**Hand-over note: visit to the regional education authority**

The authority is preparing a tender for its secondary schools. It wants a small, unpowered four-wheel sensor cart for mechanics lessons. Pupils push or launch it on a table, and it sends distance, speed and time to the schools' tablets over Bluetooth Low Energy.

We should plan for 2,000 carts a year. It is a middle-priced product: price scores in the tender, but so do repair and accuracy.

**Use**
- Speeds up to 3 m/s, distance in steps of 2 mm or finer, forward told from backward.
- Rolling drag no more than 2% of its weight.
- Mass up to 75 g bare; it must carry 100 g of added mass.
- Some lessons use the cart without electronics, and a failed sensor must not scrap the cart.
- Teachers want to fit accessories on top, in several places, without tools.

**Fits with**
- Storage compartments of 135 x 90 x 65 mm.
- The schools' spring launchers: a flat plunger 20 mm wide, which pushes 15 to 20 mm above the table.
- Their Micro-B chargers: 5 V, at most 0.1 A per cart.

**Running**
- 3.5 hours on a charge, radio contact across a 10 m classroom.
- Indoors, with dust on the tables and daylight from the windows.

**Rough handling**
- A hand leaning on the middle of the deck, 100 N.
- A 20 N knock on the highest part, 10 N on any button, 35 N from a charging plug going in.
- No wheel may come off under a 50 N pull.
- Carts fall off tables, about 0.75 m.

**Tender conditions**
- The school technician must be able to change the battery without soldering.
- CE marking as radio equipment.

# The design

## What the lessons ask of the cart

Three needs pull against each other: low drag, fine distance steps and pupils' hands. The hand on the deck is the main static load, 100 N or 25 N a wheel. A fall onto one wheel is worse. From 0.75 m the loaded cart brings 0.16 x 9.81 x 0.75 = 1.18 J, and the tyre can give only 2.5 mm, so a square landing averages 1.18 / 0.0025 = 470 N on that wheel.

The launcher sets the height. With 35 mm wheels the axles lie 17.5 mm above the table. An 11 mm deep chassis centred on them spans 12 to 23 mm, which covers the plunger's 15 to 20 mm. With 50 mm wheels the same chassis would start at 19.5 mm, and the plunger would pass mostly below it.

## Choices that shape the layout

| Question | Chosen | Weighed against it | Why that loses |
|---|---|---|---|
| How to measure distance | Light barrier through a slotted wheel | Accelerometer | An error of 0.01 m/s² over 5 s gives ½ x 0.01 x 25 = 0.125 m |
| | | Magnet ring and two Hall sensors | 2 mm steps need 14 pole pairs, so an added ring; slots come with the wheel's moulding |
| Where the electronics go | Plug-in module on the deck | Built into the chassis | A failed board takes the cart with it |
| Axles | Four stub pins | Two steel through-axles | They would cross the room for the added masses |
| Added mass | Two bars sunk in the deck | Weights stacked on top | They cover the accessory places and raise the centre of mass |

The wheelbase is 83 mm and the track 60 mm. The module stands ahead of one rear wheel and reads it. Overall size is 122 x 79 x 56.5 mm.

## Reading one wheel, with direction

A turn rolls π x 35 = 110 mm. With 24 slots, one light channel gives 2.3 mm between edges and no direction, which misses the 2 mm step. Two channels a quarter pitch apart give 110 / 96 = 1.15 mm and a sign.

The beam crosses the slots 11.65 mm from the axle, where their pitch is 3.05 mm. The two phototransistors stand 1.6 mm apart. Seen from the emitter, that is 0.8 mm at the wheel, or 0.76 mm along the ring: a quarter of the pitch.

At 3 m/s a step lasts 1.15 / 3000 s = 380 µs on average. The emitter pulses every 125 µs, so a step is sampled about three times on average. The receivers are read lit and unlit in turn, and the difference removes daylight.

Two hollow fingers carry the light barrier astride the wheel, 0.95 mm from each rim face. Bearing play can tilt the rim by 0.2 / 6.6 x 15 = 0.45 mm, and end float adds 0.15 mm, so the wheel stays clear.

## Wheels that turn freely and stay on

Each acetal wheel runs on a split ABS pin with 0.2 mm of play and a drop of silicone oil. The 5.4 mm outer land straddles the tyre's plane and carries the load; the 7.4 mm inner land steadies the wheel. Nothing is driven. The pin rests on the two edges of its upright split, 22° either side of its lowest point, which raises friction by 1 / cos 22° = 1.08. With a friction coefficient of 0.1, the bearings' drag is 0.1 x 1.08 x 2.6 / 17.5 = 1.6% of the weight, or 0.025 N for the loaded cart. Ball bearings would lower it, but at two a wheel they add 16,000 parts a year.

The pin grows from 5.2 to 7.2 mm toward its root. There 25 N acts 4.9 mm out on a section modulus of about 14 mm³: 9 MPa. A fall gives 470 x 4.9 / 14 = 165 MPa there, and where the 5.2 mm journal begins, 1.5 mm from the tyre's plane with about 8 mm³, still 470 x 1.5 / 8 = 88 MPa, so thicker roots alone would not do. Steel stub pins in stronger seats must replace the moulded ones, and pass drop tests with both bars aboard and the 50 N wheel pull. Two things have to be worked out first. One is the seat: a fall puts 470 x 8 = 3,760 N mm on a wall 2.5 mm thick, with a bar's channel right behind it. The other is a new catch for the wheel, as a solid steel pin has no legs to spring. Barbs catch behind a square lip in the wheel, overlapping it by 0.35 mm a side. I estimate that they hold 80 N.

## Chassis and added masses

Each channel is 8.75 mm wide and 8.5 mm deep, and takes a steel bar of 110 x 8 x 7.3 mm: 6.4 cm³ x 7.85 = 50 g. The axles' centreline lies only 3 mm above the channel floor, which is what rules out through-axles.

A hand in the middle bends the chassis with 100 x 83 / 4 = 2,075 N mm. Its four lengthwise walls, 2 to 2.5 mm thick there, carry that alone at about 11 MPa.

Ten hexagonal sockets, 8 mm across flats, take accessories. The module uses one. The front has an open bay between two forked arms.

## A module that pulls out by hand

A hexagonal peg fills the whole 11 mm depth of its socket and keeps the fingers square to the wheel. Two spring legs click under the deck and let go at about 10 N. A 20 N knock 31 mm above the deck puts 620 N mm on the peg. Its stiff middle alone sees about 16 MPa from a knock along the cart and 32 MPa from one across it.

One upright board carries the Micro-B socket on its inboard edge, a certified radio module, a charger set to 50 mA, and a 60 mAh cell behind it. The antenna stands above the cell's top edge. Two small boards reach down into the fingers on right-angle headers, so no wire leaves the module. The only leads are the cell's three, which turn back below it into a keyed plug.

## How each piece is made at 2,000 a year

Powder printing needs no moulds, but leaves rough bearing surfaces, and there are 8,000 wheels a year. Small injection moulds suit both.

| Piece | Material | Process | What it asks of the shape |
|---|---|---|---|
| Chassis | ABS | Injection moulding | Parting at axle height; pin splits upright, so no slides |
| Wheel (4) | Acetal | Injection moulding | Two slides for the tyre groove |
| Case with peg | ABS | Injection moulding | Slides for the hook windows and beside the peg |
| Lid with fingers | ABS | Injection moulding | Drawn along the fingers; slides for the hooks' barbs, one side pin for the beam windows |
| Key | ABS | Injection moulding | Parting on the flange face |
| Label | PET film | Laser cutting | Self-adhesive |
| Three boards | FR4 | Etched, placed, reflowed | Small boards stepped in outline |
| Cell pad | Foam | Steel-rule die | Plain outline |
| Tyre (4) | Nitrile rubber | Bought O-ring, 27 x 3.5 mm | Round groove, stretched 4% |

Other bought parts drawn are the cell and its connector, radio module, USB socket, switch, light pipe, headers and optical chips. The charger, regulator, status lamp and other small components are not drawn. Nor are the bottle of oil and the two steel bars that come with each cart; the bars are sawn from 8 mm square stock, milled down to 7.3 mm and deburred.

## Building it and opening it again

1. Stretch the tyres on, oil the bores and snap the wheels onto the pins.
2. Solder the small boards to the main board in a jig, and test the light barrier.
3. Stick on the pad and cell, and plug the cell in.
4. Fit the light pipe and key in the lid, lay in the boards, snap on the case and apply the label.
5. Push the module into the deck, with its fingers astride the wheel.
6. Roll the cart over a measured metre and store the distance per count.

To change the cell, pull the module out of the deck, peel the label, press in the lid's two hooks through their windows and take the case off. Then unplug the cell and peel it from the board.

## Verdict against the brief

| Target | Verdict |
|---|---|
| 135 x 90 x 65 mm | Met: 122 x 79 x 56.5 mm |
| 75 g bare, 100 g added | About 60 g estimated, to be weighed; both bars fit below the deck |
| 3 m/s, 2 mm, direction | 1.15 mm by geometry; signal levels to be tested |
| Drag 2% | 1.6% from oiled bearings, to be tested with the tyres' own loss; missed when dry, at 3 to 4% |
| Launcher | Met: plain rear wall, 12 to 23 mm high |
| Use without electronics | Met: the module pulls out |
| Accessories | Met: nine free sockets |
| 3.5 h | 60 mAh x 0.8 / 13 mA = 3.7 h, to be tested |
| Charger, 0.1 A | Met: 50 mA |
| 10 m range, daylight, dust | To be tested |
| 100 N on the deck | Met: about 11 MPa in the chassis, 9 MPa in the pins and 25 x 8 / (9 x 2.5² / 6) = 21 MPa in the walls that carry them, counting only the shoulder's 9 mm width, against a yield of about 40 |
| 20 N knock | 16 to 32 MPa in the peg, by direction; about 31 MPa estimated in the case, to be tested |
| 35 N plug, 10 N button | To be tested; the board's edge passes the plug's push to the case, and a dish stops the finger |
| 50 N wheel pull | About 80 N estimated for the moulded barbs, 55 N with poor mouldings; not shown for steel pins, whose catch is to be worked out and tested |
| Fall from a table | Missed by the sum: 470 N gives about 165 MPa at a moulded pin's root, far over the yield, and may bend or break it; steel pins, their seats and the wheels' catch to be worked out and tested. Missed on the module's side too: its peg yields at 20 x 40 / 32 = 25 N, where 1.18 J would need 47 mm of give; a stronger peg and case, or a peg that lets go sideways, must be designed and tested |
| Battery change | Met: no soldering |
| CE marking | To be tested on the whole cart |
| Middle price | Not costed; moulds, parts and assembly to be priced before release |

The drag limit stays open. Plain pins miss it when dry, so they need oil and clearing of dust; the authority has still to be asked whether its schools will do that. Each cart comes with a small bottle of silicone oil. The interval for a fresh drop in each bore has still to be found, by running wheels in table dust until the drag reaches 2%. The module must come out before a bar goes into the channel beside it. The two bars come in the box with each cart.

## Pins and module not yet fit for a fall

The model below still has the moulded ABS pins. They hold up its release, and so do the module's peg and case and the oiling interval.

design.py (build123d, millimetres) builds the pieces and their assembly, and ends with product, the parts list, where each made piece names the folder of its shop programs. Its other words: bodies: what moves as one, the first standing still; joins: how the copies of a body hold; joints: a tree, each at 0 in the pose drawn; stops: copies that meet at the end of a range; followers: pushed along until they touch; rolls: how it runs on the floor; cables: drawn only; order: each copy with the way it comes from, and how far; show: about six seconds of the product at work; along: threaded on before the wire is fixed; carries: the load of its use; yearly: how many are made in a year; spec: the ratings, loads, sizes and flows of such a product; tools: tool points with their payload.

FILE: design.py
"""Connected sensor cart for school: a moulded four-wheel cart with a plug-in Bluetooth module that counts one wheel's slots."""

import math

from build123d import *


# ---- Axes: x along the cart (forks at -x), y across, z up
WHEELBASE, TRACK = 83, 60
TYRE_D, TYRE_BORE, TYRE_CORD = 35, 27, 3.5  # O-ring 27 x 3.5; TYRE_D is its size on the wheel, stretched 4%
AXLE_Z = TYRE_D / 2
WHEEL_PHASES = {(-1, -1): 13, (1, -1): 8, (-1, 1): 1, (1, 1): 0}

# ---- Chassis: origin in its middle, on the parting plane
BODY_L, BODY_W, BODY_H = 118, 46.5, 11
WALL, EDGE_R, DRAFT, FINE_DRAFT = 2.5, 0.8, 1, 0.5
BEAM_L, BEAM_SPAN, BEAM_R, BEAM_ROOT_R = 45, 74, 3.5, 1
REAR_R = 1.5  # the rear end is a plain wall
BAY_W, BAY_END = 19, -23.5
CHANNEL_L = 112
CHANNEL_DEPTH = BODY_H - WALL  # a 50 g steel bar, 110 x 8 x 7.3, lies below the deck in each channel
CHANNEL_W = (BODY_W - BAY_W) / 2 - 2 * WALL
CHANNEL_Y = (BODY_W + BAY_W) / 4
PRONG_TIP, PRONG_ARC_R = -63.2, 14
BEAD_X, BEAD_R, BEAD_H, BEAD_PROUD = -61.5, 1, 5.3, 0.6
GROOVE_X, GROOVE_W, GROOVE_DEPTH = -56.4, 2.5, 1
PITCH, HEX_AF, SINK_D, SINK_DEPTH = 15, 8, 12, 0.8
SOCKET_CHAMFER = 0.5  # round each socket's lower mouth, where a peg's catches bear
DIMPLE_D, DIMPLE_DEPTH = 8, 0.3
ROW_Y = 2 * PITCH
MIDDLE_SOCKETS = [(k * PITCH, 0) for k in range(4)]
BEAM_SOCKETS = [(k * PITCH, side * ROW_Y) for side in (-1, 1) for k in (-1, 0, 1)]  # the far beam mirrors the near one
RIB, BEAM_INNER_WALL = 1.5, 2  # coring of the underside
CORE_R, ROOT_R = 0.7, 0.5  # inside corners of pockets, upright and at the floor

# ---- Wheel: axis z, +z outward, origin in the rim's middle plane
RIM_D, RIM_W, RIM_INNER_D, RIM_SLOPE, WEB_T = 30, 4.2, 25.8, 0.5, 2
SLOTS, SLOT_INNER_D, SLOT_OUTER_D = 24, 15.4, 25.2
BOSS_D, BOSS_R, COUNTERBORE_D, COUNTERBORE_DEPTH = 10, 0.7, 7, 1.1
BORE_D, INNER_BORE_D, BORE_L, HUB_D, HUB_CHAMFER = 5.4, 7.4, 7, 10, 0.4  # stepped plain bearing, run in with a drop of silicone oil
OUTER_LAND, INNER_LAND = 2.5, 1.3  # the wheel's load lies on the outer land, which straddles the tyre's plane
SEAT_W = 3.3  # the tyre's round groove, a little narrower than its cord
BORE_OUTER = RIM_W / 2 - COUNTERBORE_DEPTH
HUB_END = BORE_OUTER - BORE_L

# ---- Split axle pins, moulded with the chassis: tall at the root for the load, thin-legged there for the snap (1.3% strain)
RUNNING_PLAY, END_FLOAT, SHOULDER_D = 0.2, 0.3, 9
JOURNAL_D, PIN_ROOT_D = BORE_D - RUNNING_PLAY, INNER_BORE_D - RUNNING_PLAY
BARB_W, BARB_TAPER, SPLIT_W, SPLIT_DRAFT, SPLIT_BEVEL = 6.1, 12, 1.1, 5, 0.3
SPLIT_ROOT_W, SPLIT_ROOT_R, SPLIT_FLARE_L, BLEND_R = 3.2, 1.2, 5, 3  # the split widens to a round end
SHOULDER_Y = TRACK / 2 + HUB_END - END_FLOAT / 2
BARB_Y = TRACK / 2 + BORE_OUTER + END_FLOAT / 2
PIN_END_Y = (TRACK + RIM_W) / 2

# ---- Module: origin on the peg's axis at deck level. The case is a tub that stands on the peg; the lid shuts it on the wheel's side
MODULE_AT = (PITCH, ROW_Y, AXLE_Z + BODY_H / 2)
SEAM_X, CASE_DEPTH, LID_DEPTH, MODULE_W, MODULE_H, MODULE_R, FACE_R = 7, 9.5, 2.5, 24, 33, 2.3, 0.3
BACK_X, LID_X = SEAM_X - CASE_DEPTH, SEAM_X + LID_DEPTH  # the outer faces of case and lid
FLANGE_D, FLANGE_T, FLANGE_RISE, NECK_W = 12.3, 0.5, 0.8, 8
MODULE_MID = FLANGE_T + MODULE_H / 2
SHELL, FLOOR, THIN, PLAY, LEAD_IN = 1.2, 2, 1.1, 0.1, 0.5  # outer wall, the wall that carries the peg, inner walls, room between mouldings, chamfers
ROOM_Y, ROOM_Z = MODULE_W / 2 - SHELL, (MODULE_H - SHELL - FLOOR) / 2
ROOM_MID = FLANGE_T + FLOOR + ROOM_Z
PEG_L, PEG_PLAY, PEG_LEG_T, PEG_SLOT_W, PEG_SOLID = 12.8, 0.06, 1, 1, 2.5  # the peg fills its socket's whole depth; two slots free a spring leg on each side
PEG_AF = HEX_AF - PEG_PLAY
PEG_SLOT_Y = PEG_AF / 2 - PEG_LEG_T - PEG_SLOT_W / 2
CATCH_W, CATCH_PROUD, CATCH_LAND, CATCH_PRELOAD = 3, 0.55, 0.2, 0.15  # 45 degree ramps draw the flange onto the deck; 1% strain, about 10 N to pull out
HOOK_W, HOOK_T, HOOK_CATCH, HOOK_L, HOOK_BARB, HOOK_LAND = 4, 1, 6, 7.4, 0.55, 0.3
HOOK_WINDOW_X = (SEAM_X - HOOK_L - 2 * PLAY, SEAM_X - HOOK_CATCH + PLAY)
HOOK_WINDOW_Z = (MODULE_MID - HOOK_W / 2 - 2 * PLAY, MODULE_MID + HOOK_W / 2 + 2 * PLAY)
POST_Y, POST_W, POST_H = 8.5, 1.1, 1.3  # the board lies between four ribs and four posts
LEDGE_W, LEDGE_TOP = 0.9, 14  # behind the label the front wall is thickened, to bridge the port and to back the board there
GUSSET_Y, GUSSET_L, GUSSET_H = 2.4, 4.6, 4.6  # two gussets tie the floor over the peg to the back wall
LIP_W, LIP_DEPTH, LIP_H = 1.1, 1.8, 1.6  # stiff lips that locate the lid on the case's side walls
LIP_PLACES = [(-1, 12), (-1, -13.75), (1, 12), (1, -10)]  # (side, height over the module's middle)
LABEL_W, LABEL_H, LABEL_R, LABEL_T = 10, 31.4, 1.5, 0.15
LABEL_X = (BACK_X + LID_X) / 2
PORT_L, PORT_W, PORT_CHAMFERS = 9.6, 4.1, (1.6, 0.8)

# ---- Board: its x is the module's y, its y is up, its parts face the wheel
BOARD_X, BOARD_T, BOARD_R = 3.8, 0.8, 1.3
BOARD_W, BOARD_H = 2 * (ROOM_Y - PLAY), 2 * (ROOM_Z - 2 * PLAY)  # its edge takes the USB plug's push straight to the case
BOARD_TOP = BOARD_X + BOARD_T
NOTCH_W, NOTCH_DEPTH, NOTCH_R = HOOK_W + 0.8, 1.9, 0.6
RADIO_AT, RADIO_W, RADIO_L, RADIO_T, CAN_L, CAN_H = (-2.6, 6.5), 10, 16, 0.8, 11, 1.4  # Raytac MDBT42Q
SWITCH_AT, SWITCH_SIZE, PLUNGER_D, SWITCH_H, SWITCH_TRAVEL = (6, 7), (2.5, 3, 1.2), 1.5, 1.6, 0.2  # Omron B3U
LAMP_AT, PIPE_D, PIPE_L, PIPE_HEAD_D, PIPE_HEAD_H = (6, 1.5), 2, 3.8, 2.8, 0.4
KEY_D, KEY_FLANGE_D, KEY_FLANGE_T, KEY_ROD_D, KEY_GAP = 3.6, 5.2, 0.9, 1.6, 0.3  # the gap keeps the key off the switch at rest
KEY_TRAVEL = KEY_GAP + SWITCH_TRAVEL
DISH_D, DISH_DEPTH = 6.6, KEY_TRAVEL  # the key lies flush with the lid, in a dish that takes the finger when it bottoms
KEY_SEAT_X = LID_X - DISH_DEPTH - SHELL

# USB 2.0 Micro-B receptacle: mouth 6.9 x 1.85
USB_MOUTH_W, USB_MOUTH_H, USB_SHEET, USB_L, USB_DEPTH = 6.9, 1.85, 0.3, 5.6, 4
USB_CHAMFERS, USB_FLARE, USB_FLARE_L, USB_TONGUE = (1, 0.3), 0.25, 0.5, (5, 2.8, 0.6)
USB_H = USB_MOUTH_H + 2 * USB_SHEET
USB_AT, USB_NOSE = (-9.1, -7.7), 2.75  # between its two legs, and from there to the mouth
USB_LEG_PITCH, USB_LEG_SLOT = 6.6, (1.2, 0.5)
USB_NOTCH_W, USB_NOTCH_R = 8.4, 1.8
USB_Z = MODULE_MID + USB_AT[1]

# ---- Light barrier: two fingers of the lid astride the far rear wheel, each with a small board in it
NEAR_SIDE, FAR_SIDE = -1, 1  # the emitter's side and the receivers'
FINGER_TIPS, FINGER_Z, FINGER_H, FINGER_WALL, FINGER_R = {NEAR_SIDE: 17.8, FAR_SIDE: 18.2}, -1.95, 6.1, 0.9, 0.9
FINGER_BOTTOM, FINGER_TOP = FINGER_Z - FINGER_H / 2, FINGER_Z + FINGER_H / 2
FORK_X, UPRIGHT_X, UPRIGHT_TOP = 8.7, 12.6, 8.6  # the fingers' root, where the case's two skirts shut them, and the uprights over it
SKIRT_X = FORK_X - FINGER_WALL
BEAM_X, WINDOW_W, WINDOW_H = 15.4, 1.4, 2.4  # the beam crosses the slot ring 11.6 from the axle
CHIPS = {NEAR_SIDE: (1, 0.5, 0.45), FAR_SIDE: (1.6, 0.8, 0.8)}  # standard chip packages: emitter 0402
LENS_Y, LENS_GAP, CARD_GAP = 4.15, 0.2, 0.15  # from the wheel's plane to the chips' faces; their room to the inner wall, and the boards' to the other walls
RECEIVER_PITCH = 1.6  # seen from the emitter, a quarter of the slot pitch: two channels in quadrature, which give the direction
RECEIVER_ZS = [FINGER_Z + k * RECEIVER_PITCH / 2 for k in (-1, 1)]
CARD_Y = {side: LENS_Y + CHIPS[side][2] for side in CHIPS}  # to each small board's inner face
FINGER_YS = {side: (LENS_Y - LENS_GAP - FINGER_WALL, CARD_Y[side] + BOARD_T + CARD_GAP + FINGER_WALL) for side in CHIPS}
CARD_R = 0.5

# Right-angle pin header, 3 poles at 1.27 mm, from each small board to the main board
HEADER_PITCH, HEADER_PIN, HEADER_HOLE_D, HEADER_BODY, HEADER_REACH, HEADER_CLIP, HEADER_Z = 1.27, 0.4, 0.65, (1, 2.1), 1.5, 0.5, 5.2
HEADER_AT = {side: (side * (CARD_Y[side] - HEADER_BODY[1] / 2), HEADER_Z - MODULE_MID) for side in CHIPS}

# ---- Cell and its plug, behind the board
CELL_AT, CELL_W, CELL_L, CELL_T, CELL_R = (2.7, 1), 10, 20, 4, 1.2
PAD_W, PAD_L, PAD_T, PAD_R = 8, 18, 0.5, 1  # leaves the pouch 0.6, or 15%, to swell
SOCKET_AT, SOCKET_SIZE = (-6.6, 5.8), (5, 4.25, 2.9)  # JST SH, 3 poles
PLUG_SIZE, PLUG_NOSE, PLUG_KEY, PLUG_GRIP = (4, 5, 2.8), (3.8, 3, 1.9), 0.4, 0.1
PLUG_OUT = PLUG_SIZE[1] - PLUG_NOSE[1]
WIRE_D, WIRE_PITCH = 0.6, 1
FENCE_AT, FENCE_L, FENCE_H = (-3.25, 4.5), 11, 4.3  # a rib of the case between cell and socket

ON_FLOOR = (Align.CENTER, Align.CENTER, Align.MIN)


def hexagon(across_flats, mode=Mode.ADD):
    return RegularPolygon(across_flats / 2, 6, major_radius=False, mode=mode)


def across_x(x, z=MODULE_MID):
    """A sketch plane square to the module's line of draw: its x is the module's y, its y is up."""
    return Plane.YZ.offset(x).shift_origin((x, 0, z))


def drafted(sketch, amount, angle, end_r=0):
    """The sketch extruded along its normal, with its sides leaning in by the angle and its far end rounded."""
    with BuildPart() as prisms:
        for face in sketch.faces():
            root = Plane(face.center(), z_dir=face.normal_at() * math.copysign(1, amount))
            with BuildPart() as prism:
                extrude(face, amount)
                draft([f for f in prism.faces() if abs(f.normal_at().dot(root.z_dir)) < 0.5], root, angle)
                if end_r:
                    fillet(prism.faces().sort_by(Axis(root.origin, root.z_dir))[-1].edges(), end_r)
    return prisms.part


def upper_frame():
    """The chassis above its parting plane: body, side beams, bay and forks."""
    with BuildPart() as half:
        with BuildSketch() as plan:
            with Locations((BODY_L / 2, 0)):
                Rectangle(BODY_L / 2 - PRONG_TIP + 1, BODY_W, align=(Align.MAX, Align.CENTER))
            Rectangle(BEAM_L, BEAM_SPAN)
            fillet([v for v in plan.vertices() if abs(v.Y) > BODY_W / 2 + 1], BEAM_R)
            fillet([v for v in plan.vertices() if abs(v.X) < BEAM_L and abs(v.Y) < BODY_W / 2 + 1], BEAM_ROOT_R)
            fillet(plan.vertices().group_by(Axis.X)[-1], REAR_R)
            with Locations((BAY_END, 0)):
                Rectangle(BODY_L, BAY_W, align=(Align.MAX, Align.CENTER), mode=Mode.SUBTRACT)
            with Locations((-BODY_L / 2, -CHANNEL_Y), (-BODY_L / 2, CHANNEL_Y)):
                Rectangle(BODY_L, CHANNEL_W, align=(Align.MAX, Align.CENTER), mode=Mode.SUBTRACT)
        extrude(amount=BODY_H / 2, taper=DRAFT)
        with BuildSketch(Plane.XZ):  # the prongs' tips are arcs
            with Locations((PRONG_TIP, 0)):
                Rectangle(BODY_H / 2, BODY_H + 1)
            with Locations((PRONG_TIP + PRONG_ARC_R, 0)):
                Circle(PRONG_ARC_R, mode=Mode.SUBTRACT)
        extrude(amount=BODY_W, both=True, mode=Mode.SUBTRACT)
        tips = [e for e in half.edges().filter_by(GeomType.LINE, reverse=True) if e.center().X < -BODY_L / 2]
        fillet(half.faces().sort_by(Axis.Z)[-1].edges() + tips, EDGE_R)
        with BuildSketch(mode=Mode.PRIVATE) as grooves:  # a groove in each wall of the bay
            with Locations((GROOVE_X, 0)):
                Rectangle(GROOVE_W, BAY_W + 2 * GROOVE_DEPTH)
        add(drafted(grooves.sketch, BODY_H / 2, -DRAFT), mode=Mode.SUBTRACT)
        with BuildPart(mode=Mode.PRIVATE) as bead:  # a bead inside each prong's tip
            Cone(BEAD_R, BEAD_R - BEAD_H * math.tan(math.radians(DRAFT)), BEAD_H, align=ON_FLOOR)
            fillet(bead.edges().sort_by(Axis.Z)[-1], EDGE_R)
        bead_y = CHANNEL_W / 2 + BEAD_R - BEAD_PROUD
        with Locations([(BEAD_X, side * CHANNEL_Y + k * bead_y) for side in (-1, 1) for k in (-1, 1)]):
            add(bead.part)
    return half.part


def axle_pin():
    """A split snap pin along +y: shoulder, inner journal, cone, outer journal and barbed head."""
    foot, root, journal = (BODY_W - WALL) / 2, PIN_ROOT_D / 2, JOURNAL_D / 2
    cone = (SHOULDER_Y + INNER_LAND, BARB_Y - OUTER_LAND - END_FLOAT)
    with BuildPart() as pin:
        with BuildSketch() as section:
            Polygon((0, foot), (SHOULDER_D / 2, foot), (SHOULDER_D / 2, SHOULDER_Y), (root, SHOULDER_Y), (root, cone[0]), (journal, cone[1]), (journal, BARB_Y), (0, BARB_Y), align=None)
            fillet(section.vertices().sort_by_distance((root, SHOULDER_Y))[0], ROOT_R)
            fillet(section.vertices().sort_by_distance((journal, cone[1]))[0], BLEND_R)
        revolve(axis=Axis.Y)
        with BuildSketch(Plane.XZ.offset(-BARB_Y), mode=Mode.PRIVATE) as head:
            SlotOverall(BARB_W, JOURNAL_D)
        add(drafted(head.sketch, BARB_Y - PIN_END_Y, BARB_TAPER))
        fillet(pin.faces().sort_by(Axis.Y)[-1].edges(), FACE_R)
        with BuildSketch(mode=Mode.PRIVATE) as gap:
            side = [(SPLIT_ROOT_W / 2, SHOULDER_Y + PLAY), (SPLIT_W / 2, SHOULDER_Y + SPLIT_FLARE_L), (SPLIT_W / 2, PIN_END_Y + 1)]
            Polygon(*side, *[(-x, y) for x, y in reversed(side)], align=None)
            fillet(gap.vertices().group_by(Axis.Y)[0], SPLIT_ROOT_R)
        add([drafted(gap.sketch, way * (SHOULDER_D / 2 + PLAY), -SPLIT_DRAFT) for way in (-1, 1)], mode=Mode.SUBTRACT)
        with BuildSketch(Plane.XZ.offset(-PIN_END_Y)):  # the legs' edges are broken where the bore runs on them
            apex, reach = journal - SPLIT_W / 2 - 2 * SPLIT_BEVEL, SPLIT_W / 2 + 2 * SPLIT_BEVEL
            Polygon((0, apex), (reach, journal), (reach, root), (-reach, root), (-reach, journal), align=None)
            mirror(about=Plane.XZ)
        extrude(amount=PIN_END_Y - cone[0], mode=Mode.SUBTRACT)
    return pin.part


def deck_pockets():
    """Plan of the pockets that core the deck and the side beams from below"""
    with BuildSketch() as middle:
        with Locations((BAY_END + WALL, 0)):
            Rectangle(BODY_L / 2 - BAY_END - 2 * WALL, BAY_W, align=(Align.MIN, Align.CENTER))
        with Locations(MIDDLE_SOCKETS):
            Rectangle(RIB, BAY_W, mode=Mode.SUBTRACT)
            hexagon(HEX_AF + 2 * RIB, Mode.SUBTRACT)
        fillet(middle.vertices(), CORE_R)
    with BuildSketch() as beam:
        inner = CHANNEL_Y + CHANNEL_W / 2 + BEAM_INNER_WALL
        with Locations((0, inner)):
            Rectangle(2 * PITCH, BEAM_SPAN / 2 - WALL - inner, align=(Align.CENTER, Align.MIN))
            Rectangle(BEAM_L - 2 * WALL, ROW_Y - HEX_AF / 2 - RIB - inner, align=(Align.CENTER, Align.MIN))
        with Locations(BEAM_SOCKETS):
            hexagon(HEX_AF + 2 * RIB, Mode.SUBTRACT)
        fillet(beam.vertices(), CORE_R)
    with BuildSketch(Plane.XY.offset(-BODY_H / 2)) as pockets:
        add([middle.sketch, beam.sketch])
        add(beam.sketch, rotation=180)
    return pockets.sketch


def channels():
    """The two channels for the added masses."""
    with BuildSketch(Plane.XY.offset(BODY_H / 2)) as plan:
        with GridLocations(0, 2 * CHANNEL_Y, 1, 2):
            RectangleRounded(CHANNEL_L, CHANNEL_W, CORE_R)
    return drafted(plan.sketch, -CHANNEL_DEPTH, DRAFT, ROOT_R)


def make_chassis():
    frame, troughs, pin, pockets = upper_frame(), channels(), axle_pin(), deck_pockets()
    dimple_r = (DIMPLE_D**2 / 4 + DIMPLE_DEPTH**2) / (2 * DIMPLE_DEPTH)
    with BuildPart() as chassis:
        add(frame)
        mirror(about=Plane.XY)
        add(troughs, mode=Mode.SUBTRACT)
        fillet(chassis.faces().sort_by(Axis.Z)[-1].inner_wires().edges(), EDGE_R)
        add(drafted(pockets, BODY_H - WALL, FINE_DRAFT, ROOT_R), mode=Mode.SUBTRACT)
        with BuildSketch(mode=Mode.PRIVATE) as sockets:  # accessory sockets: a hexagon 8 across flats at the waist, a self-holding taper to each face
            with Locations(MIDDLE_SOCKETS + BEAM_SOCKETS):
                hexagon(HEX_AF)
        add([drafted(sockets.sketch, way * BODY_H / 2, -FINE_DRAFT) for way in (-1, 1)], mode=Mode.SUBTRACT)
        chamfer([e for w in chassis.faces().sort_by(Axis.Z)[0].inner_wires() if len(w.edges()) == 6 for e in w.edges()], SOCKET_CHAMFER)
        with Locations(Location((-PITCH, 0, BODY_H / 2 - DIMPLE_DEPTH + dimple_r))):  # a shallow dimple in line with the middle sockets
            Sphere(dimple_r, mode=Mode.SUBTRACT)
        with Locations([(x, y, BODY_H / 2 - SINK_DEPTH) for x, y in MIDDLE_SOCKETS + BEAM_SOCKETS]):
            Cone(HEX_AF / 2 - PLAY, SINK_D / 2, SINK_DEPTH, align=ON_FLOOR, mode=Mode.SUBTRACT)
        with Locations([Location((end * WHEELBASE / 2, 0, 0), (0, 0, turn)) for end in (-1, 1) for turn in (0, 180)]):
            add(pin)
    return chassis.part


def make_wheel():
    rim, web, inner = RIM_W / 2, WEB_T / 2, RIM_INNER_D / 2
    with BuildPart() as wheel:
        with BuildSketch(Plane.XZ) as section:
            Polygon(
                (BORE_D / 2, BORE_OUTER), (BORE_D / 2, BORE_OUTER - OUTER_LAND), (INNER_BORE_D / 2, HUB_END + INNER_LAND + END_FLOAT),
                (INNER_BORE_D / 2, HUB_END + HUB_CHAMFER), (INNER_BORE_D / 2 + HUB_CHAMFER, HUB_END), (HUB_D / 2, HUB_END),
                (HUB_D / 2 + PLAY, -web), (inner, -web), (inner + RIM_SLOPE, -rim), (RIM_D / 2, -rim), (RIM_D / 2, rim),
                (inner + RIM_SLOPE, rim), (inner, web), (BOSS_D / 2 + PLAY, web), (BOSS_D / 2, rim), (COUNTERBORE_D / 2, rim),
                (COUNTERBORE_D / 2, BORE_OUTER), align=None)
            _, boss_edge, rim_edge, _ = section.vertices().group_by(Axis.Y)[-1].sort_by(Axis.X)
            fillet([boss_edge, rim_edge], BOSS_R)
            fillet([v for v in section.vertices() if math.isclose(abs(v.Y), web) and BORE_D / 2 + PLAY < v.X < SLOT_INNER_D / 2], FACE_R)  # the bore's lip stays square for the barbs
            with Locations(((TYRE_D - TYRE_CORD) / 2, 0)):  # seat for an O-ring 27 x 3.5
                Circle(SEAT_W / 2, mode=Mode.SUBTRACT)
        revolve(axis=Axis.Z)
        with BuildSketch(mode=Mode.PRIVATE) as slot:  # slots and spokes are equally wide
            with BuildLine():
                arcs = [CenterArc((0, 0), d / 2, -90 / SLOTS, 180 / SLOTS) for d in (SLOT_INNER_D, SLOT_OUTER_D)]
                Line(arcs[0] @ 0, arcs[1] @ 0)
                Line(arcs[0] @ 1, arcs[1] @ 1)
            make_face()
        with BuildSketch():
            with PolarLocations(0, SLOTS):
                add(slot.sketch)
        extrude(amount=rim, both=True, mode=Mode.SUBTRACT)
    return wheel.part


def make_tyre():
    with BuildPart() as tyre:
        Torus((TYRE_D - TYRE_CORD) / 2, TYRE_CORD / 2)  # as stretched, but with its cord at the free size
    return tyre.part


def shell_form(depth, inset=0, floor=0):
    """Case or lid from the seam to depth, less floor below and inset elsewhere: a flat front, and every other edge rounded."""
    front = -MODULE_W / 2 + inset
    off_seam = lambda edge: abs(edge.center().X - SEAM_X)
    with BuildPart() as form:
        with BuildSketch(across_x(SEAM_X), mode=Mode.PRIVATE) as rim:
            with Locations((-SHELL / 2, (floor - inset) / 2)):
                Rectangle(MODULE_W - 2 * inset + SHELL, MODULE_H - inset - floor)
        add(drafted(rim.sketch, depth - math.copysign(inset, depth), FINE_DRAFT))
        fillet([e for e in form.edges() if off_seam(e) > PLAY and e.center().Y > front], MODULE_R - inset)
        lean = math.copysign(math.tan(math.radians(FINE_DRAFT)), depth) if inset else 0
        split(bisect_by=Plane((SEAM_X, front, 0), z_dir=(-lean, 1, 0)))
        fillet([e for e in form.faces().sort_by(Axis.Y)[0].edges() if off_seam(e) > PLAY / 2], FACE_R)
    return form.part


def hex_peg():
    """The peg that plugs into a deck socket, with the flange that seats on the deck. Its stiff middle takes the knocks, and two spring legs catch under the socket."""
    taper = BODY_H * math.tan(math.radians(FINE_DRAFT))
    flat, crest = PEG_AF / 2, HEX_AF / 2 + CATCH_PROUD
    ramp = lambda y: (y, -BODY_H + SOCKET_CHAMFER + CATCH_PRELOAD - (y - (HEX_AF + taper) / 2))
    with BuildPart() as peg:
        with BuildSketch(mode=Mode.PRIVATE) as root:
            hexagon(PEG_AF + taper)
        add(drafted(root.sketch, -BODY_H / 2, FINE_DRAFT))
        extrude(peg.faces().sort_by(Axis.Z)[0], PEG_L - BODY_H / 2)
        chamfer(peg.edges().group_by(Axis.Z)[0], LEAD_IN)
        with BuildSketch(Plane.YZ):  # catches
            Polygon(ramp(flat), (flat, LEAD_IN - PEG_L), (crest, ramp(crest)[1] - CATCH_LAND), ramp(crest), align=None)
            mirror(about=Plane.YZ)
        extrude(amount=CATCH_W / 2, both=True)
        with BuildSketch(Plane.YZ, mode=Mode.PRIVATE) as slots:
            with Locations((0, -PEG_SOLID - PEG_L / 2)), GridLocations(2 * PEG_SLOT_Y, 0, 2, 1):
                SlotOverall(PEG_L, PEG_SLOT_W, rotation=90)
        add([drafted(slots.sketch, way * HEX_AF / 2, -FINE_DRAFT) for way in (-1, 1)], mode=Mode.SUBTRACT)
        with BuildSketch(Plane.XZ):  # flange: a cone below, which lies in the socket's countersink, and a low cone on top
            Polygon((0, -SINK_DEPTH), (HEX_AF / 2 - 5 * PLAY, -SINK_DEPTH), (SINK_D / 2 - 2 * PLAY, 0), (FLANGE_D / 2, 0), (FLANGE_D / 2, FLANGE_T),
                    (-BACK_X, FLANGE_T + FLANGE_RISE), (0, FLANGE_T + FLANGE_RISE), align=None)
        revolve(axis=Axis.Z)
        with BuildSketch(across_x(0, FLANGE_T), mode=Mode.PRIVATE) as neck:  # a neck joins the flange to the case's back
            Rectangle(NECK_W, MODULE_R + FACE_R, align=(Align.CENTER, Align.MIN))
        add(drafted(neck.sketch, BACK_X, FINE_DRAFT))
    return peg.part


def finger_plan(side, x, bottom, top, inset=0):
    """A rectangle across one finger, at x; inset takes a wall off each side."""
    inner, outer = FINGER_YS[side]
    with BuildSketch(across_x(x, (bottom + top) / 2)) as plan:
        with Locations((side * (inner + outer) / 2, 0)):
            Rectangle(outer - inner - 2 * inset, top - bottom - 2 * inset)
    return plan.sketch


def finger_form(side, inset=0):
    """One finger with its upright, or with an inset the room in it."""
    with BuildPart() as form:
        for top, end in ((FINGER_TOP, FINGER_TIPS[side]), (UPRIGHT_TOP, UPRIGHT_X)):
            add(drafted(finger_plan(side, FORK_X, FINGER_BOTTOM, top, inset), end - inset - FORK_X, FINE_DRAFT))
        if not inset:
            fillet(form.edges().filter_by(Axis.Y).group_by(Axis.X)[-1], FINGER_R)
    return form.part


def skirt(side):
    """A tongue of the case's floor, with the skirt that shuts one finger's root against light and dirt"""
    with BuildPart() as form:
        extrude(finger_plan(side, SKIRT_X, FINGER_BOTTOM, FLANGE_T), FORK_X - SKIRT_X - PLAY / 2)
        chamfer(form.edges().filter_by(Axis.Z).group_by(Axis.X)[0].sort_by(Axis.Y)[-(side > 0)], LEAD_IN)
        extrude(finger_plan(side, FORK_X - PLAY / 2, FLANGE_T, FLANGE_T + FLOOR), SEAM_X - FACE_R - FORK_X)
    return form.part


def usb_notch():
    """The opening for the Micro-B receptacle, across the seam."""
    low, high = BOARD_TOP - USB_FLARE - 2 * PLAY, BOARD_TOP + USB_H + USB_FLARE + 2 * PLAY
    with BuildPart() as notch:
        with BuildSketch(Plane.XZ.offset(MODULE_W / 2)) as opening:
            with Locations((low, USB_Z)):
                Rectangle(high - low, USB_NOTCH_W, align=(Align.MIN, Align.CENTER))
            fillet(opening.vertices().group_by(Axis.X)[0], USB_NOTCH_R)
        extrude(amount=SHELL + 2 * PLAY, both=True)
    return notch.part


def make_case():
    outside, inside, peg, notch = shell_form(-CASE_DEPTH), shell_form(-CASE_DEPTH, SHELL, FLOOR), hex_peg(), usb_notch()
    skirts, back = [skirt(side) for side in (NEAR_SIDE, FAR_SIDE)], BACK_X + SHELL
    with BuildPart() as case:
        add([outside, peg])
        add(inside, mode=Mode.SUBTRACT)
        chamfer(case.faces().sort_by(Axis.X)[-1].inner_wires()[0].edges(), FACE_R)  # leads board, hooks and lips in
        add(skirts)
        with BuildSketch(across_x(BOARD_X, ROOM_MID), mode=Mode.PRIVATE) as ribs:  # ribs behind the board
            with GridLocations(2 * POST_Y, 2 * ROOM_Z - POST_H + 2 * PLAY, 2, 2):
                Rectangle(POST_W, POST_H + 2 * PLAY)
        add(drafted(ribs.sketch, back - BOARD_X - PLAY, -FINE_DRAFT))
        with BuildSketch(across_x(BOARD_X, LEDGE_TOP), mode=Mode.PRIVATE) as ledge:
            with Locations((LEDGE_W - ROOM_Y, 0)):
                Rectangle(LEDGE_W + PLAY, LEDGE_TOP - FLANGE_T - FLOOR + PLAY, align=Align.MAX)
        add(drafted(ledge.sketch, back - BOARD_X - PLAY, -FINE_DRAFT))
        with BuildSketch(Plane.XZ, mode=Mode.PRIVATE) as gusset:
            with Locations((back - PLAY, FLANGE_T + FLOOR - PLAY)):
                Polygon((0, 0), (GUSSET_L, 0), (0, GUSSET_H), align=None)
        with GridLocations(0, 2 * GUSSET_Y, 1, 2):
            add(extrude(gusset.sketch, THIN / 2, both=True, mode=Mode.PRIVATE))
        with BuildSketch(across_x(back), mode=Mode.PRIVATE) as fence:  # keeps the cell off its socket
            with Locations(FENCE_AT):
                Rectangle(THIN, FENCE_L)
        add(drafted(fence.sketch, FENCE_H, FINE_DRAFT, FACE_R))
        add(notch, mode=Mode.SUBTRACT)
        (x0, x1), (z0, z1) = HOOK_WINDOW_X, HOOK_WINDOW_Z
        with Locations([(x0, side * MODULE_W / 2, z0) for side in (-1, 1)]):  # windows for the lid's hooks
            Box(x1 - x0, 2 * (SHELL + FACE_R), z1 - z0, align=(Align.MIN, Align.CENTER, Align.MIN), mode=Mode.SUBTRACT)
    return case.part


def fork_rooms():
    """The L-shaped rooms of the two small boards, and the gaps in the lid's lower wall that they pass"""
    with BuildPart() as rooms:
        for side in (NEAR_SIDE, FAR_SIDE):
            add(finger_form(side, FINGER_WALL))
            add(drafted(finger_plan(side, FORK_X, FINGER_BOTTOM, FLANGE_T + FLOOR, FINGER_WALL - FACE_R), LEAD_IN, 45))  # leads the board's foot in
            add(drafted(finger_plan(side, FORK_X, FINGER_BOTTOM, UPRIGHT_TOP, FINGER_WALL), SEAM_X - FORK_X, -FINE_DRAFT))
            add(drafted(finger_plan(side, FORK_X, FINGER_BOTTOM, FLANGE_T + FLOOR, -PLAY), SEAM_X - FORK_X, -FINE_DRAFT))
    return rooms.part


def beam_way():
    """One core pin, in from the near side, forms the window in each finger's inner wall. The emitter board's plain back covers the hole that it enters by"""
    with BuildPart() as way:
        with BuildSketch(Plane.XZ.offset(-LENS_Y)):
            with Locations((BEAM_X, FINGER_Z)):
                SlotOverall(WINDOW_H, WINDOW_W, rotation=90)
        extrude(amount=LENS_Y + MODULE_W / 2)
    return way.part


def make_lid():
    outside, inside, notch = shell_form(LID_DEPTH), shell_form(LID_DEPTH, SHELL, FLOOR), usb_notch()
    fingers, hollows = [finger_form(side) for side in (NEAR_SIDE, FAR_SIDE)], [fork_rooms(), beam_way()]
    floor, hook_y = LID_X - SHELL, ROOM_Y - PLAY
    with BuildPart() as lid:
        add(outside)
        add(inside, mode=Mode.SUBTRACT)
        add(fingers)
        with BuildSketch(across_x(SEAM_X)):  # feet of posts, lips and hooks
            with Locations((0, ROOM_MID - MODULE_MID)), GridLocations(2 * POST_Y, 2 * ROOM_Z - POST_H + PLAY, 2, 2):
                Rectangle(POST_W + 2 * PLAY, POST_H + 3 * PLAY)
            with Locations([(side * (ROOM_Y - (LIP_DEPTH - PLAY) / 2), height) for side, height in LIP_PLACES]):
                Rectangle(LIP_DEPTH + 3 * PLAY, LIP_W)
            with GridLocations(2 * ROOM_Y - HOOK_T + PLAY, 0, 2, 1):
                Rectangle(HOOK_T + 3 * PLAY, HOOK_W)
        extrude(amount=floor - SEAM_X + PLAY)
        with BuildSketch(across_x(SEAM_X, ROOM_MID), mode=Mode.PRIVATE) as posts:  # posts that locate the lid in height and hold the board down
            with GridLocations(2 * POST_Y, 2 * (ROOM_Z - PLAY) - POST_H, 2, 2):
                Rectangle(POST_W, POST_H)
        add(drafted(posts.sketch, BOARD_TOP - SEAM_X, FINE_DRAFT, FACE_R))
        with BuildSketch(across_x(SEAM_X), mode=Mode.PRIVATE) as lips:  # lips that locate it across
            with Locations([(side * (ROOM_Y - PLAY - LIP_DEPTH / 2), height) for side, height in LIP_PLACES]):
                Rectangle(LIP_DEPTH, LIP_W)
        add(drafted(lips.sketch, -LIP_H, FINE_DRAFT, FACE_R))
        with BuildSketch(Plane.XY.offset(MODULE_MID)):  # snap hooks
            hook = [(0, -HOOK_T), (HOOK_L, PLAY / 2 - HOOK_T), (HOOK_L, -PLAY), (HOOK_CATCH + HOOK_LAND, HOOK_BARB), (HOOK_CATCH, HOOK_BARB), (HOOK_CATCH, -PLAY / 2), (0, 0)]
            Polygon([(SEAM_X - along, hook_y + out) for along, out in reversed(hook)], align=None)
            mirror(about=Plane.XZ)
        extrude(amount=HOOK_W / 2, both=True)
        with Locations(across_x(KEY_SEAT_X)), Locations(SWITCH_AT):  # the key's dish and the seat behind it
            Cone(KEY_FLANGE_D / 2 + PLAY, DISH_D / 2, DISH_DEPTH, align=ON_FLOOR)
            with Locations((0, 0, SHELL)):
                Cone(DISH_D / 2 - 2 * DISH_DEPTH, DISH_D / 2, DISH_DEPTH, align=ON_FLOOR, mode=Mode.SUBTRACT)
        with BuildSketch(across_x(LID_X)):  # ways for key and light pipe
            with Locations(SWITCH_AT):
                Circle(KEY_D / 2 + PLAY * 3 / 2)
            with Locations(LAMP_AT):
                Circle(PIPE_D / 2 + PLAY)
        extrude(amount=KEY_SEAT_X - LID_X, mode=Mode.SUBTRACT)
        add([notch, *hollows], mode=Mode.SUBTRACT)
    return lid.part


def make_key():
    """Axis z, +z outward; origin where the flange meets its seat in the lid"""
    with BuildPart() as key:
        Cylinder(KEY_D / 2, LID_X - KEY_SEAT_X, align=ON_FLOOR)
        fillet(key.edges().sort_by(Axis.Z)[-1], FACE_R)
        with BuildSketch():
            Circle(KEY_FLANGE_D / 2)
        extrude(amount=-KEY_FLANGE_T)
        with BuildSketch():
            Circle(KEY_ROD_D / 2)
        extrude(amount=BOARD_TOP + SWITCH_H + KEY_GAP - KEY_SEAT_X)
    return key.part


def port_outline(length, width, chamfers):
    """The eight-sided outline of a Micro-B port: length along x, the narrow side toward -y."""
    with BuildSketch() as port:
        Rectangle(length, width)
        chamfer(port.vertices().group_by(Axis.Y)[0], chamfers[0])
        chamfer(port.vertices().group_by(Axis.Y)[-1], chamfers[1])
    return port.sketch


def label_outline():
    port = port_outline(PORT_L, PORT_W, PORT_CHAMFERS)
    with BuildSketch() as label:
        RectangleRounded(LABEL_W, LABEL_H, LABEL_R)
        with Locations((BOARD_TOP + USB_H + 2 * USB_FLARE - PORT_W / 2 - LABEL_X, USB_AT[1])):
            add(port, rotation=-90, mode=Mode.SUBTRACT)
        fillet(label.face().inner_wires()[0].vertices(), LABEL_R / 2)
    return label.sketch


def make_label():
    outline = label_outline()
    with BuildPart() as label:
        extrude(outline, LABEL_T)
    return label.part


def board_outline():
    with BuildSketch() as outline:
        with Locations((0, ROOM_MID - MODULE_MID)):
            RectangleRounded(BOARD_W, BOARD_H, BOARD_R)
        with GridLocations(BOARD_W, 0, 2, 1):  # the lid's hooks pass here
            RectangleRounded(2 * NOTCH_DEPTH, NOTCH_W, NOTCH_R, mode=Mode.SUBTRACT)
    return outline.sketch


def make_board():
    outline = board_outline()
    with BuildPart() as board:
        with BuildSketch():
            add(outline)
            with Locations(*HEADER_AT.values()), GridLocations(0, HEADER_PITCH, 1, 3):
                Circle(HEADER_HOLE_D / 2, mode=Mode.SUBTRACT)
            with Locations(USB_AT), GridLocations(0, USB_LEG_PITCH, 1, 2):
                SlotOverall(*USB_LEG_SLOT, mode=Mode.SUBTRACT)
        extrude(amount=BOARD_T)
    return board.part


def on_card(side, x, z):
    """Where a place in the module lies on a small board, whose parts face the wheel and whose y is up."""
    return side * x, z


def card_outline(side):
    """A small board: its head stands on the main board, and its foot reaches down and along the finger"""
    gap = FINGER_WALL + CARD_GAP
    root, upright, tip = FORK_X + CARD_GAP, UPRIGHT_X - gap, FINGER_TIPS[side] - gap
    bottom, instep, chin, top = FINGER_BOTTOM + gap, FINGER_TOP - gap - CARD_GAP, FLANGE_T + FLOOR + 2 * CARD_GAP, UPRIGHT_TOP - gap
    corners = [(BOARD_TOP, top), (BOARD_TOP, chin), (root, chin), (root, bottom), (tip, bottom), (tip, instep), (upright, instep), (upright, top)]
    with BuildSketch() as outline:
        Polygon([on_card(side, *corner) for corner in corners[::side]], align=None)
        fillet(outline.vertices(), CARD_R)
    return outline.sketch


def card(side):
    outline = card_outline(side)
    with BuildPart() as board:
        with BuildSketch():
            add(outline)
            with Locations(on_card(side, BOARD_TOP + HEADER_REACH, HEADER_Z)), GridLocations(0, HEADER_PITCH, 1, 3):
                Circle(HEADER_HOLE_D / 2, mode=Mode.SUBTRACT)
        extrude(amount=BOARD_T)
    return board.part


def make_emitter_board():
    return card(NEAR_SIDE)


def make_receiver_board():
    return card(FAR_SIDE)


def make_pad():
    with BuildPart() as pad:
        with BuildSketch():
            RectangleRounded(PAD_W, PAD_L, PAD_R)
        extrude(amount=PAD_T)
    return pad.part


# ---- Bought parts; those on the board stand on z = 0
def make_usb_socket():
    """Mouth toward -x."""
    grow = lambda by: port_outline(USB_MOUTH_W + 2 * by, USB_MOUTH_H + 2 * by, [c + (2 - math.sqrt(2)) * by for c in USB_CHAMFERS])
    mouth, shell, lip = grow(0), grow(USB_SHEET), grow(USB_SHEET + USB_FLARE)
    face = across_x(-USB_NOSE, USB_H / 2)
    with BuildPart() as socket:
        extrude(face * shell, USB_L, dir=(1, 0, 0))
        loft([face * lip, face.offset(USB_FLARE_L) * shell])
        extrude(face * mouth, USB_DEPTH, dir=(1, 0, 0), mode=Mode.SUBTRACT)
        loft([face * grow(USB_FLARE), face.offset(USB_FLARE_L) * mouth], mode=Mode.SUBTRACT)
        with Locations((USB_DEPTH - USB_NOSE - USB_TONGUE[1] / 2, 0, USB_H / 2 + USB_SHEET)):
            Box(USB_TONGUE[1], USB_TONGUE[0], USB_TONGUE[2])
        with Locations((0, 0, -BOARD_T)), GridLocations(0, USB_LEG_PITCH, 1, 2):
            Box(USB_LEG_SLOT[0] - USB_LEG_SLOT[1], USB_SHEET, BOARD_T + USB_CHAMFERS[0], align=ON_FLOOR)
    return socket.part


def make_radio():
    with BuildPart() as radio:
        Box(RADIO_W, RADIO_L, RADIO_T, align=ON_FLOOR)
        with Locations((0, (CAN_L - RADIO_L + THIN) / 2, RADIO_T)):  # shield can
            Box(RADIO_W - THIN, CAN_L, CAN_H, align=ON_FLOOR)
        with Locations((0, (RADIO_L - CAN_H - THIN) / 2, RADIO_T)):  # chip antenna
            Box(RADIO_W / 2, CAN_H, RADIO_T, align=ON_FLOOR)
    return radio.part


def make_switch():
    with BuildPart() as switch:
        Box(*SWITCH_SIZE, align=ON_FLOOR)
        with Locations((0, 0, SWITCH_SIZE[2])):
            Hole(PLUNGER_D / 2 + PLAY / 2, SWITCH_SIZE[2] / 2 + SWITCH_TRAVEL)
    return switch.part


def make_plunger():
    with BuildPart() as plunger:
        with Locations((0, 0, SWITCH_SIZE[2] / 2)):
            Cylinder(PLUNGER_D / 2, SWITCH_H - SWITCH_SIZE[2] / 2, align=ON_FLOOR)
    return plunger.part


def make_light_pipe():
    """Origin under its head."""
    with BuildPart() as pipe:
        Cone(PIPE_HEAD_D / 2, PIPE_D / 2, PIPE_HEAD_H, align=ON_FLOOR)
        Cylinder(PIPE_D / 2, PIPE_L, align=(Align.CENTER, Align.CENTER, Align.MAX))
        chamfer(pipe.edges().sort_by(Axis.Z)[0], FACE_R)
    return pipe.part


def make_header():
    """Its holes on the y axis; its pins run toward +x, and are clipped after soldering."""
    length, height = HEADER_BODY
    with BuildPart() as header:
        with Locations((HEADER_REACH, 0)):
            Box(length, 3 * HEADER_PITCH, height, align=(Align.MAX, Align.CENTER, Align.MIN))
        with BuildPart(mode=Mode.PRIVATE) as pin:
            with BuildLine(Plane.XZ) as way:
                FilletPolyline((0, -BOARD_T - HEADER_CLIP), (0, height / 2), (HEADER_REACH + BOARD_T + HEADER_CLIP, height / 2), radius=HEADER_PIN)
            with BuildSketch(Plane.XY.offset(-BOARD_T - HEADER_CLIP)):
                Rectangle(HEADER_PIN, HEADER_PIN)
            sweep(path=way.line)
        with GridLocations(0, HEADER_PITCH, 1, 3):
            add(pin.part)
    return header.part


def chip(side):
    """A chip package: its substrate, and the clear or filtering cap on it."""
    length, width, height = CHIPS[side]
    with BuildPart() as package:
        Box(length, width, height / 3, align=ON_FLOOR)
        Box(0.75 * length, width, height, align=ON_FLOOR)
    return package.part


def make_emitter():
    return chip(NEAR_SIDE)


def make_phototransistor():
    return chip(FAR_SIDE)


def make_cell():
    with BuildPart() as cell:
        Box(CELL_W, CELL_L, CELL_T, align=ON_FLOOR)
        fillet(cell.edges().filter_by(Axis.Y), CELL_R)
    return cell.part


def plug_body(grip):
    """The cell plug, with the rib that keys it, as it sits in the socket whose mouth faces -y."""
    width, length, height = PLUG_NOSE
    inward = (Align.CENTER, Align.MIN, Align.CENTER)
    with BuildPart() as body:
        with Locations((0, -SOCKET_SIZE[1] / 2, SOCKET_SIZE[2] / 2)):
            Box(PLUG_SIZE[0], PLUG_OUT, PLUG_SIZE[2], align=(Align.CENTER, Align.MAX, Align.CENTER))
            Box(width + grip, length, height + grip, align=inward)
            with Locations((0, 0, (PLUG_KEY - height) / 2)):
                Box(width + PLUG_KEY, length, PLUG_KEY, align=inward)
    return body.part


def make_cell_plug():
    return plug_body(PLUG_GRIP)


def make_cell_socket():
    room = plug_body(0)
    with BuildPart() as socket:
        Box(*SOCKET_SIZE, align=ON_FLOOR)
        add(room, mode=Mode.SUBTRACT)
    return socket.part


def wheel_place(end, side):
    return Pos(end * WHEELBASE / 2, side * TRACK / 2, AXLE_Z) * Rot(Y=-WHEEL_PHASES[end, side]) * Rot(X=-90 * side)

MODULE = Pos(MODULE_AT)
on_board = lambda at, x=BOARD_TOP: MODULE * across_x(x).location * Pos(*at)
behind_board = lambda at, gap=0: on_board(at, BOARD_X - gap) * Rot(Y=180)
card_place = lambda side: MODULE * Plane((0, side * (CARD_Y[side] + BOARD_T), 0), x_dir=(side, 0, 0), z_dir=(0, -side, 0)).location
card_part = lambda side, x, z: card_place(side) * Pos(*on_card(side, x, z), BOARD_T)
header_place = lambda side: card_part(side, BOARD_TOP + HEADER_REACH, HEADER_Z) * Rot(Z=90 + 90 * side)

if __name__ == "__main__":
    wheel, tyre, header, receiver = make_wheel(), make_tyre(), make_header(), make_phototransistor()
    assembly = Compound(children=[
        Pos(Z=AXLE_Z) * make_chassis(),  # Chassis-1
        *[wheel_place(*corner) * wheel for corner in WHEEL_PHASES],  # Wheel
        *[wheel_place(*corner) * tyre for corner in WHEEL_PHASES],  # Tyre
        MODULE * make_case(),  # Case-1
        MODULE * make_lid(),  # Lid-1
        MODULE * Pos(LABEL_X, -MODULE_W / 2, MODULE_MID) * Rot(X=90) * make_label(),  # Label-1
        on_board(SWITCH_AT, KEY_SEAT_X) * make_key(),  # Key-1
        on_board(LAMP_AT, LID_X) * make_light_pipe(),  # Light pipe-1
        on_board((0, 0), BOARD_X) * make_board(),  # Board-1
        on_board(USB_AT) * make_usb_socket(),  # USB socket-1
        on_board(RADIO_AT) * make_radio(),  # Radio module-1
        on_board(SWITCH_AT) * make_switch(),  # Switch-1
        on_board(SWITCH_AT) * make_plunger(),  # Switch plunger-1
        card_place(NEAR_SIDE) * make_emitter_board(),  # Emitter board-1
        card_place(FAR_SIDE) * make_receiver_board(),  # Receiver board-1
        *[header_place(side) * header for side in (NEAR_SIDE, FAR_SIDE)],  # Header
        card_part(NEAR_SIDE, BEAM_X, FINGER_Z) * make_emitter(),  # Emitter-1
        *[card_part(FAR_SIDE, BEAM_X, z) * receiver for z in RECEIVER_ZS],  # Phototransistor
        behind_board(SOCKET_AT) * make_cell_socket(),  # Cell socket-1
        behind_board(SOCKET_AT) * make_cell_plug(),  # Cell plug-1
        behind_board(CELL_AT) * make_pad(),  # Cell pad-1
        behind_board(CELL_AT, PAD_T) * make_cell(),  # Cell-1
    ])

WHEEL_NAMES = ["front near wheel", "rear near wheel", "front far wheel", "rear far wheel"]
WHEELS = [(name, f"Wheel-{n}", f"Tyre-{n}", end, side) for n, (name, (end, side)) in enumerate(zip(WHEEL_NAMES, WHEEL_PHASES), 1)]
point = lambda place: [round(v, 3) for v in place.position]
CARD_PARTS = {"Emitter board-1": ["Header-1", "Emitter-1"], "Receiver board-1": ["Header-2", "Phototransistor-1", "Phototransistor-2"]}
REARWARD, FORWARD, UP, DOWN = [1, 0, 0], [-1, 0, 0], [0, 0, 1], [0, 0, -1]


def cell_lead(k, colour):
    """One of the cell's three leads: down from the plug, and in a half turn up into the cell's lower end."""
    x = BOARD_X - SOCKET_SIZE[2] / 2
    start, end, foot = SOCKET_AT[0] - k * WIRE_PITCH, CELL_AT[0] - CELL_W / 3 + k * WIRE_PITCH, CELL_AT[1] - CELL_L / 2
    way = [((start, SOCKET_AT[1] - SOCKET_SIZE[1] / 2 - PLUG_OUT), DOWN), ((start, foot), DOWN), (((start + end) / 2, foot - (end - start) / 2), [0, 1, 0]), ((end, foot), UP)]
    return {"d": WIRE_D, "finish": f"{colour} plastic", "through": [["chassis", point(on_board(at, x)), heading] for at, heading in way]}


product = {
    "name": "Connected sensor cart",
    "yearly": 2000,
    "pieces": {
        "Chassis": {"folder": "chassis", "material": "ABS", "finish": "#dedcd6 plastic"},
        "Wheel": {"folder": "wheel", "material": "acetal (POM)", "finish": "#dedcd6 plastic"},  # pigmented, so that the spokes stop the infrared beam
        "Tyre": {"bought": f"ORING {TYRE_BORE}x{TYRE_CORD}", "material": "rubber NBR", "finish": "black rubber"},
        "Case": {"folder": "case", "material": "ABS", "finish": "#262626 plastic"},
        "Lid": {"folder": "lid", "material": "ABS", "finish": "#262626 plastic"},
        "Key": {"folder": "key", "material": "ABS", "finish": "#262626 plastic"},
        "Label": {"folder": "label", "material": "PET", "finish": "#c4c4c4 plastic"},
        "Board": {"folder": "board", "material": "FR4", "finish": "green plastic"},
        "Emitter board": {"folder": "emitter_board", "material": "FR4", "finish": "black plastic"},
        "Receiver board": {"folder": "receiver_board", "material": "FR4", "finish": "black plastic"},
        "Cell pad": {"folder": "cell_pad", "material": "foam", "finish": "grey plastic"},
        "Light pipe": {"bought": "panel light pipe 2 mm with head", "material": "PC", "finish": "clear", "grams": 0.02},
        "USB socket": {"bought": "USB Micro-B receptacle Amphenol 10118193, 5 V 1.8 A", "material": "stainless steel 304", "finish": "stainless steel", "grams": 0.25},
        "Radio module": {"bought": "Bluetooth Low Energy module Raytac MDBT42Q-512K with chip antenna, 3 V", "finish": "zinc steel", "grams": 0.65},
        "Switch": {"bought": "tactile switch Omron B3U-1000P, 12 V 50 mA, 1.5 N", "finish": "zinc steel", "grams": 0.02},
        "Switch plunger": {"bought": "tactile switch Omron B3U-1000P, 12 V 50 mA, 1.5 N", "finish": "black plastic", "grams": 0.01},
        "Header": {"bought": "right-angle pin header 1 x 3, 1.27 mm pitch, 1 A", "finish": "black plastic", "grams": 0.04},
        "Emitter": {"bought": "infrared emitter Osram SFH 4043, 0402, 940 nm, 1.3 V 70 mA", "finish": "#c9a9b4 plastic", "grams": 0.001},
        "Phototransistor": {"bought": "phototransistor Everlight PT19-21B, 0603, 940 nm with daylight filter, 30 V 20 mA", "finish": "#30284a plastic", "grams": 0.002},
        "Cell socket": {"bought": "JST SH socket SM03B-SRSS-TB, 1 A", "material": "PA6", "finish": "#e8e0c8 plastic", "grams": 0.08},
        "Cell plug": {"bought": "JST SH plug SHR-03V-S, 1 A", "material": "PA6", "finish": "white plastic", "grams": 0.04},
        "Cell": {"bought": "lithium-polymer pouch cell 401020, 3.7 V 60 mAh, with protection circuit and 10k NTC thermistor", "finish": "aluminium", "grams": 1.6},
    },
    "bodies": {"chassis": ["Chassis-1"], **{name: [wheel, tyre] for name, wheel, tyre, _, _ in WHEELS}, "key": ["Key-1"], "plunger": ["Switch plunger-1"]},
    "joins": [
        *[[tyre, wheel, "press"] for _, wheel, tyre, _, _ in WHEELS],  # stretched over the rim into its groove
        *[[wheel, "Chassis-1", "snap"] for _, wheel, _, _, _ in WHEELS],  # the barbs only keep the wheel on its pin, where it turns freely
        ["Case-1", "Chassis-1", "snap"],  # the peg's two spring legs; the module is pulled out by hand to lay a mass in the far channel
        ["Lid-1", "Case-1", "snap"],  # opens when the label is lifted and the hooks are pressed in through their windows
        ["Light pipe-1", "Lid-1", "glue"],
        ["Label-1", "Case-1", "glue"], ["Label-1", "Lid-1", "glue"],  # self-adhesive film that peels off
        ["Cell pad-1", "Board-1", "glue"], ["Cell-1", "Cell pad-1", "glue"],  # double-sided tape that peels off
        ["Cell plug-1", "Cell socket-1", "press"],  # a friction lock that is unplugged by hand
        *[[f"{part}-1", "Board-1", "solder"] for part in ("USB socket", "Radio module", "Switch", "Cell socket")],
        *[[part, board, "solder"] for board, parts in CARD_PARTS.items() for part in parts],
        ["Header-1", "Board-1", "solder"], ["Header-2", "Board-1", "solder"],
    ],
    "joints": [
        *[{"name": name, "type": "hinge", "on": "chassis", "moves": name, "at": point(wheel_place(end, side)), "axis": [0, 1, 0]} for name, _, _, end, side in WHEELS],
        {"name": "key", "type": "slide", "on": "chassis", "moves": "key", "at": point(on_board(SWITCH_AT, LID_X)), "axis": FORWARD, "range": [0, KEY_TRAVEL]},
        {"name": "switch", "type": "slide", "on": "chassis", "moves": "plunger", "at": point(on_board(SWITCH_AT)), "axis": FORWARD, "range": [0, SWITCH_TRAVEL]},
    ],
    "stops": [
        {"joint": "key", "at": 0, "between": ["Key-1", "Lid-1"]},
        {"joint": "key", "at": KEY_TRAVEL, "between": ["Key-1", "Switch plunger-1"]},
        {"joint": "switch", "at": SWITCH_TRAVEL, "between": ["Switch plunger-1", "Switch-1"]},
    ],
    "followers": [{"joint": "switch", "between": ["Switch plunger-1", "Key-1"], "toward": -1}],
    "rolls": {"along": REARWARD, "wheels": [[name, tyre] for name, _, tyre, _, _ in WHEELS]},
    # VBAT, 3.7 V from the cell by its three leads (plus, minus, thermistor) and a 200 mA resettable fuse, feeds the regulator.
    # +3V0, 13 mA on average and 40 at the peak, feeds radio module and emitter. The radio module's outputs drive the status lamp, pulse the emitter (19 mA for 30 us in every 125, by a MOSFET and Header-1) and feed
    "cables": [cell_lead(k, colour) for k, colour in ((-1, "red"), (0, "black"), (1, "yellow"))],
    "order": [
        {"put": ["Chassis-1"]},
        *[step for name, wheel, tyre, _, side in WHEELS for step in (
            {"group": name, "steps": [{"put": [wheel]}, {"put": [tyre], "from": [0, side, 0], "travel": 10}]},
            {"put": [f"@{name}"], "from": [0, side, 0], "travel": 15})],
        *[{"group": board, "steps": [{"put": [board]}, {"put": parts, "from": [0, -side, 0], "travel": 10}]} for side, (board, parts) in zip((NEAR_SIDE, FAR_SIDE), CARD_PARTS.items())],
        {"group": "board", "steps": [  # soldered in a jig with both faces free, and tested with its light barrier before it is cased
            {"put": ["Board-1"]},
            {"put": ["Radio module-1", "USB socket-1"], "from": REARWARD, "travel": 10},
            {"put": ["Switch-1", "Switch plunger-1"], "from": REARWARD, "travel": 10},
            {"put": ["Cell socket-1"], "from": FORWARD, "travel": 10},
            *[{"put": [f"@{board}"], "from": REARWARD, "travel": 10} for board in CARD_PARTS],
            {"put": ["Cell pad-1"], "from": FORWARD, "travel": 15},
            {"put": ["Cell-1"], "from": FORWARD, "travel": 15},
            {"put": ["Cell plug-1"], "path": [[0, 0, -4], [-15, 0, 0]]}]},
        {"group": "module", "steps": [
            {"put": ["Lid-1"]},
            {"put": ["Light pipe-1"], "from": REARWARD, "travel": 10},
            {"put": ["Key-1"], "from": FORWARD, "travel": 15},
            {"put": ["@board"], "from": FORWARD, "travel": 25},
            {"put": ["Case-1"], "from": FORWARD, "travel": 20},
            {"put": ["Label-1"], "from": [0, -1, 0], "travel": 10}]},
        {"put": ["@module"], "from": UP, "travel": 30},
    ],
    "show": [
        {"move": {"key": KEY_TRAVEL}, "seconds": 0.4}, {"move": {"key": 0}, "seconds": 0.3}, {"light": True, "seconds": 0.3},
        {"move": {"roll": -220}, "seconds": 2.5}, {"move": {"roll": 0}, "seconds": 2.5},
    ],
    "tools": [{"on": "Chassis-1", "at": [0, 0, AXLE_Z + BODY_H / 2], "payload_kg": 0.1}],
    "carries": [{"on": ["Chassis-1"], "newtons": 1}],  # two added masses, which triple the plain cart's mass
    "spec": {
        "grams": 60, "volts": 3.7, "watts": 0.05, "run_hours": 3.5,
        "loads": [
            {"on": "Chassis-1", "newtons": 100, "way": DOWN, "at": [0, 0, AXLE_Z + BODY_H / 2]},  # a hand leans on the deck
            {"on": "Case-1", "newtons": 20, "way": FORWARD, "at": point(on_board((0, MODULE_H / 2 - MODULE_R), SEAM_X))},  # a knock on the module's top
            {"on": "USB socket-1", "newtons": 35, "way": [0, 1, 0]},  # the most that a Micro-B plug takes to go in
            {"joint": "key", "newtons": 10},
        ],
    },
}
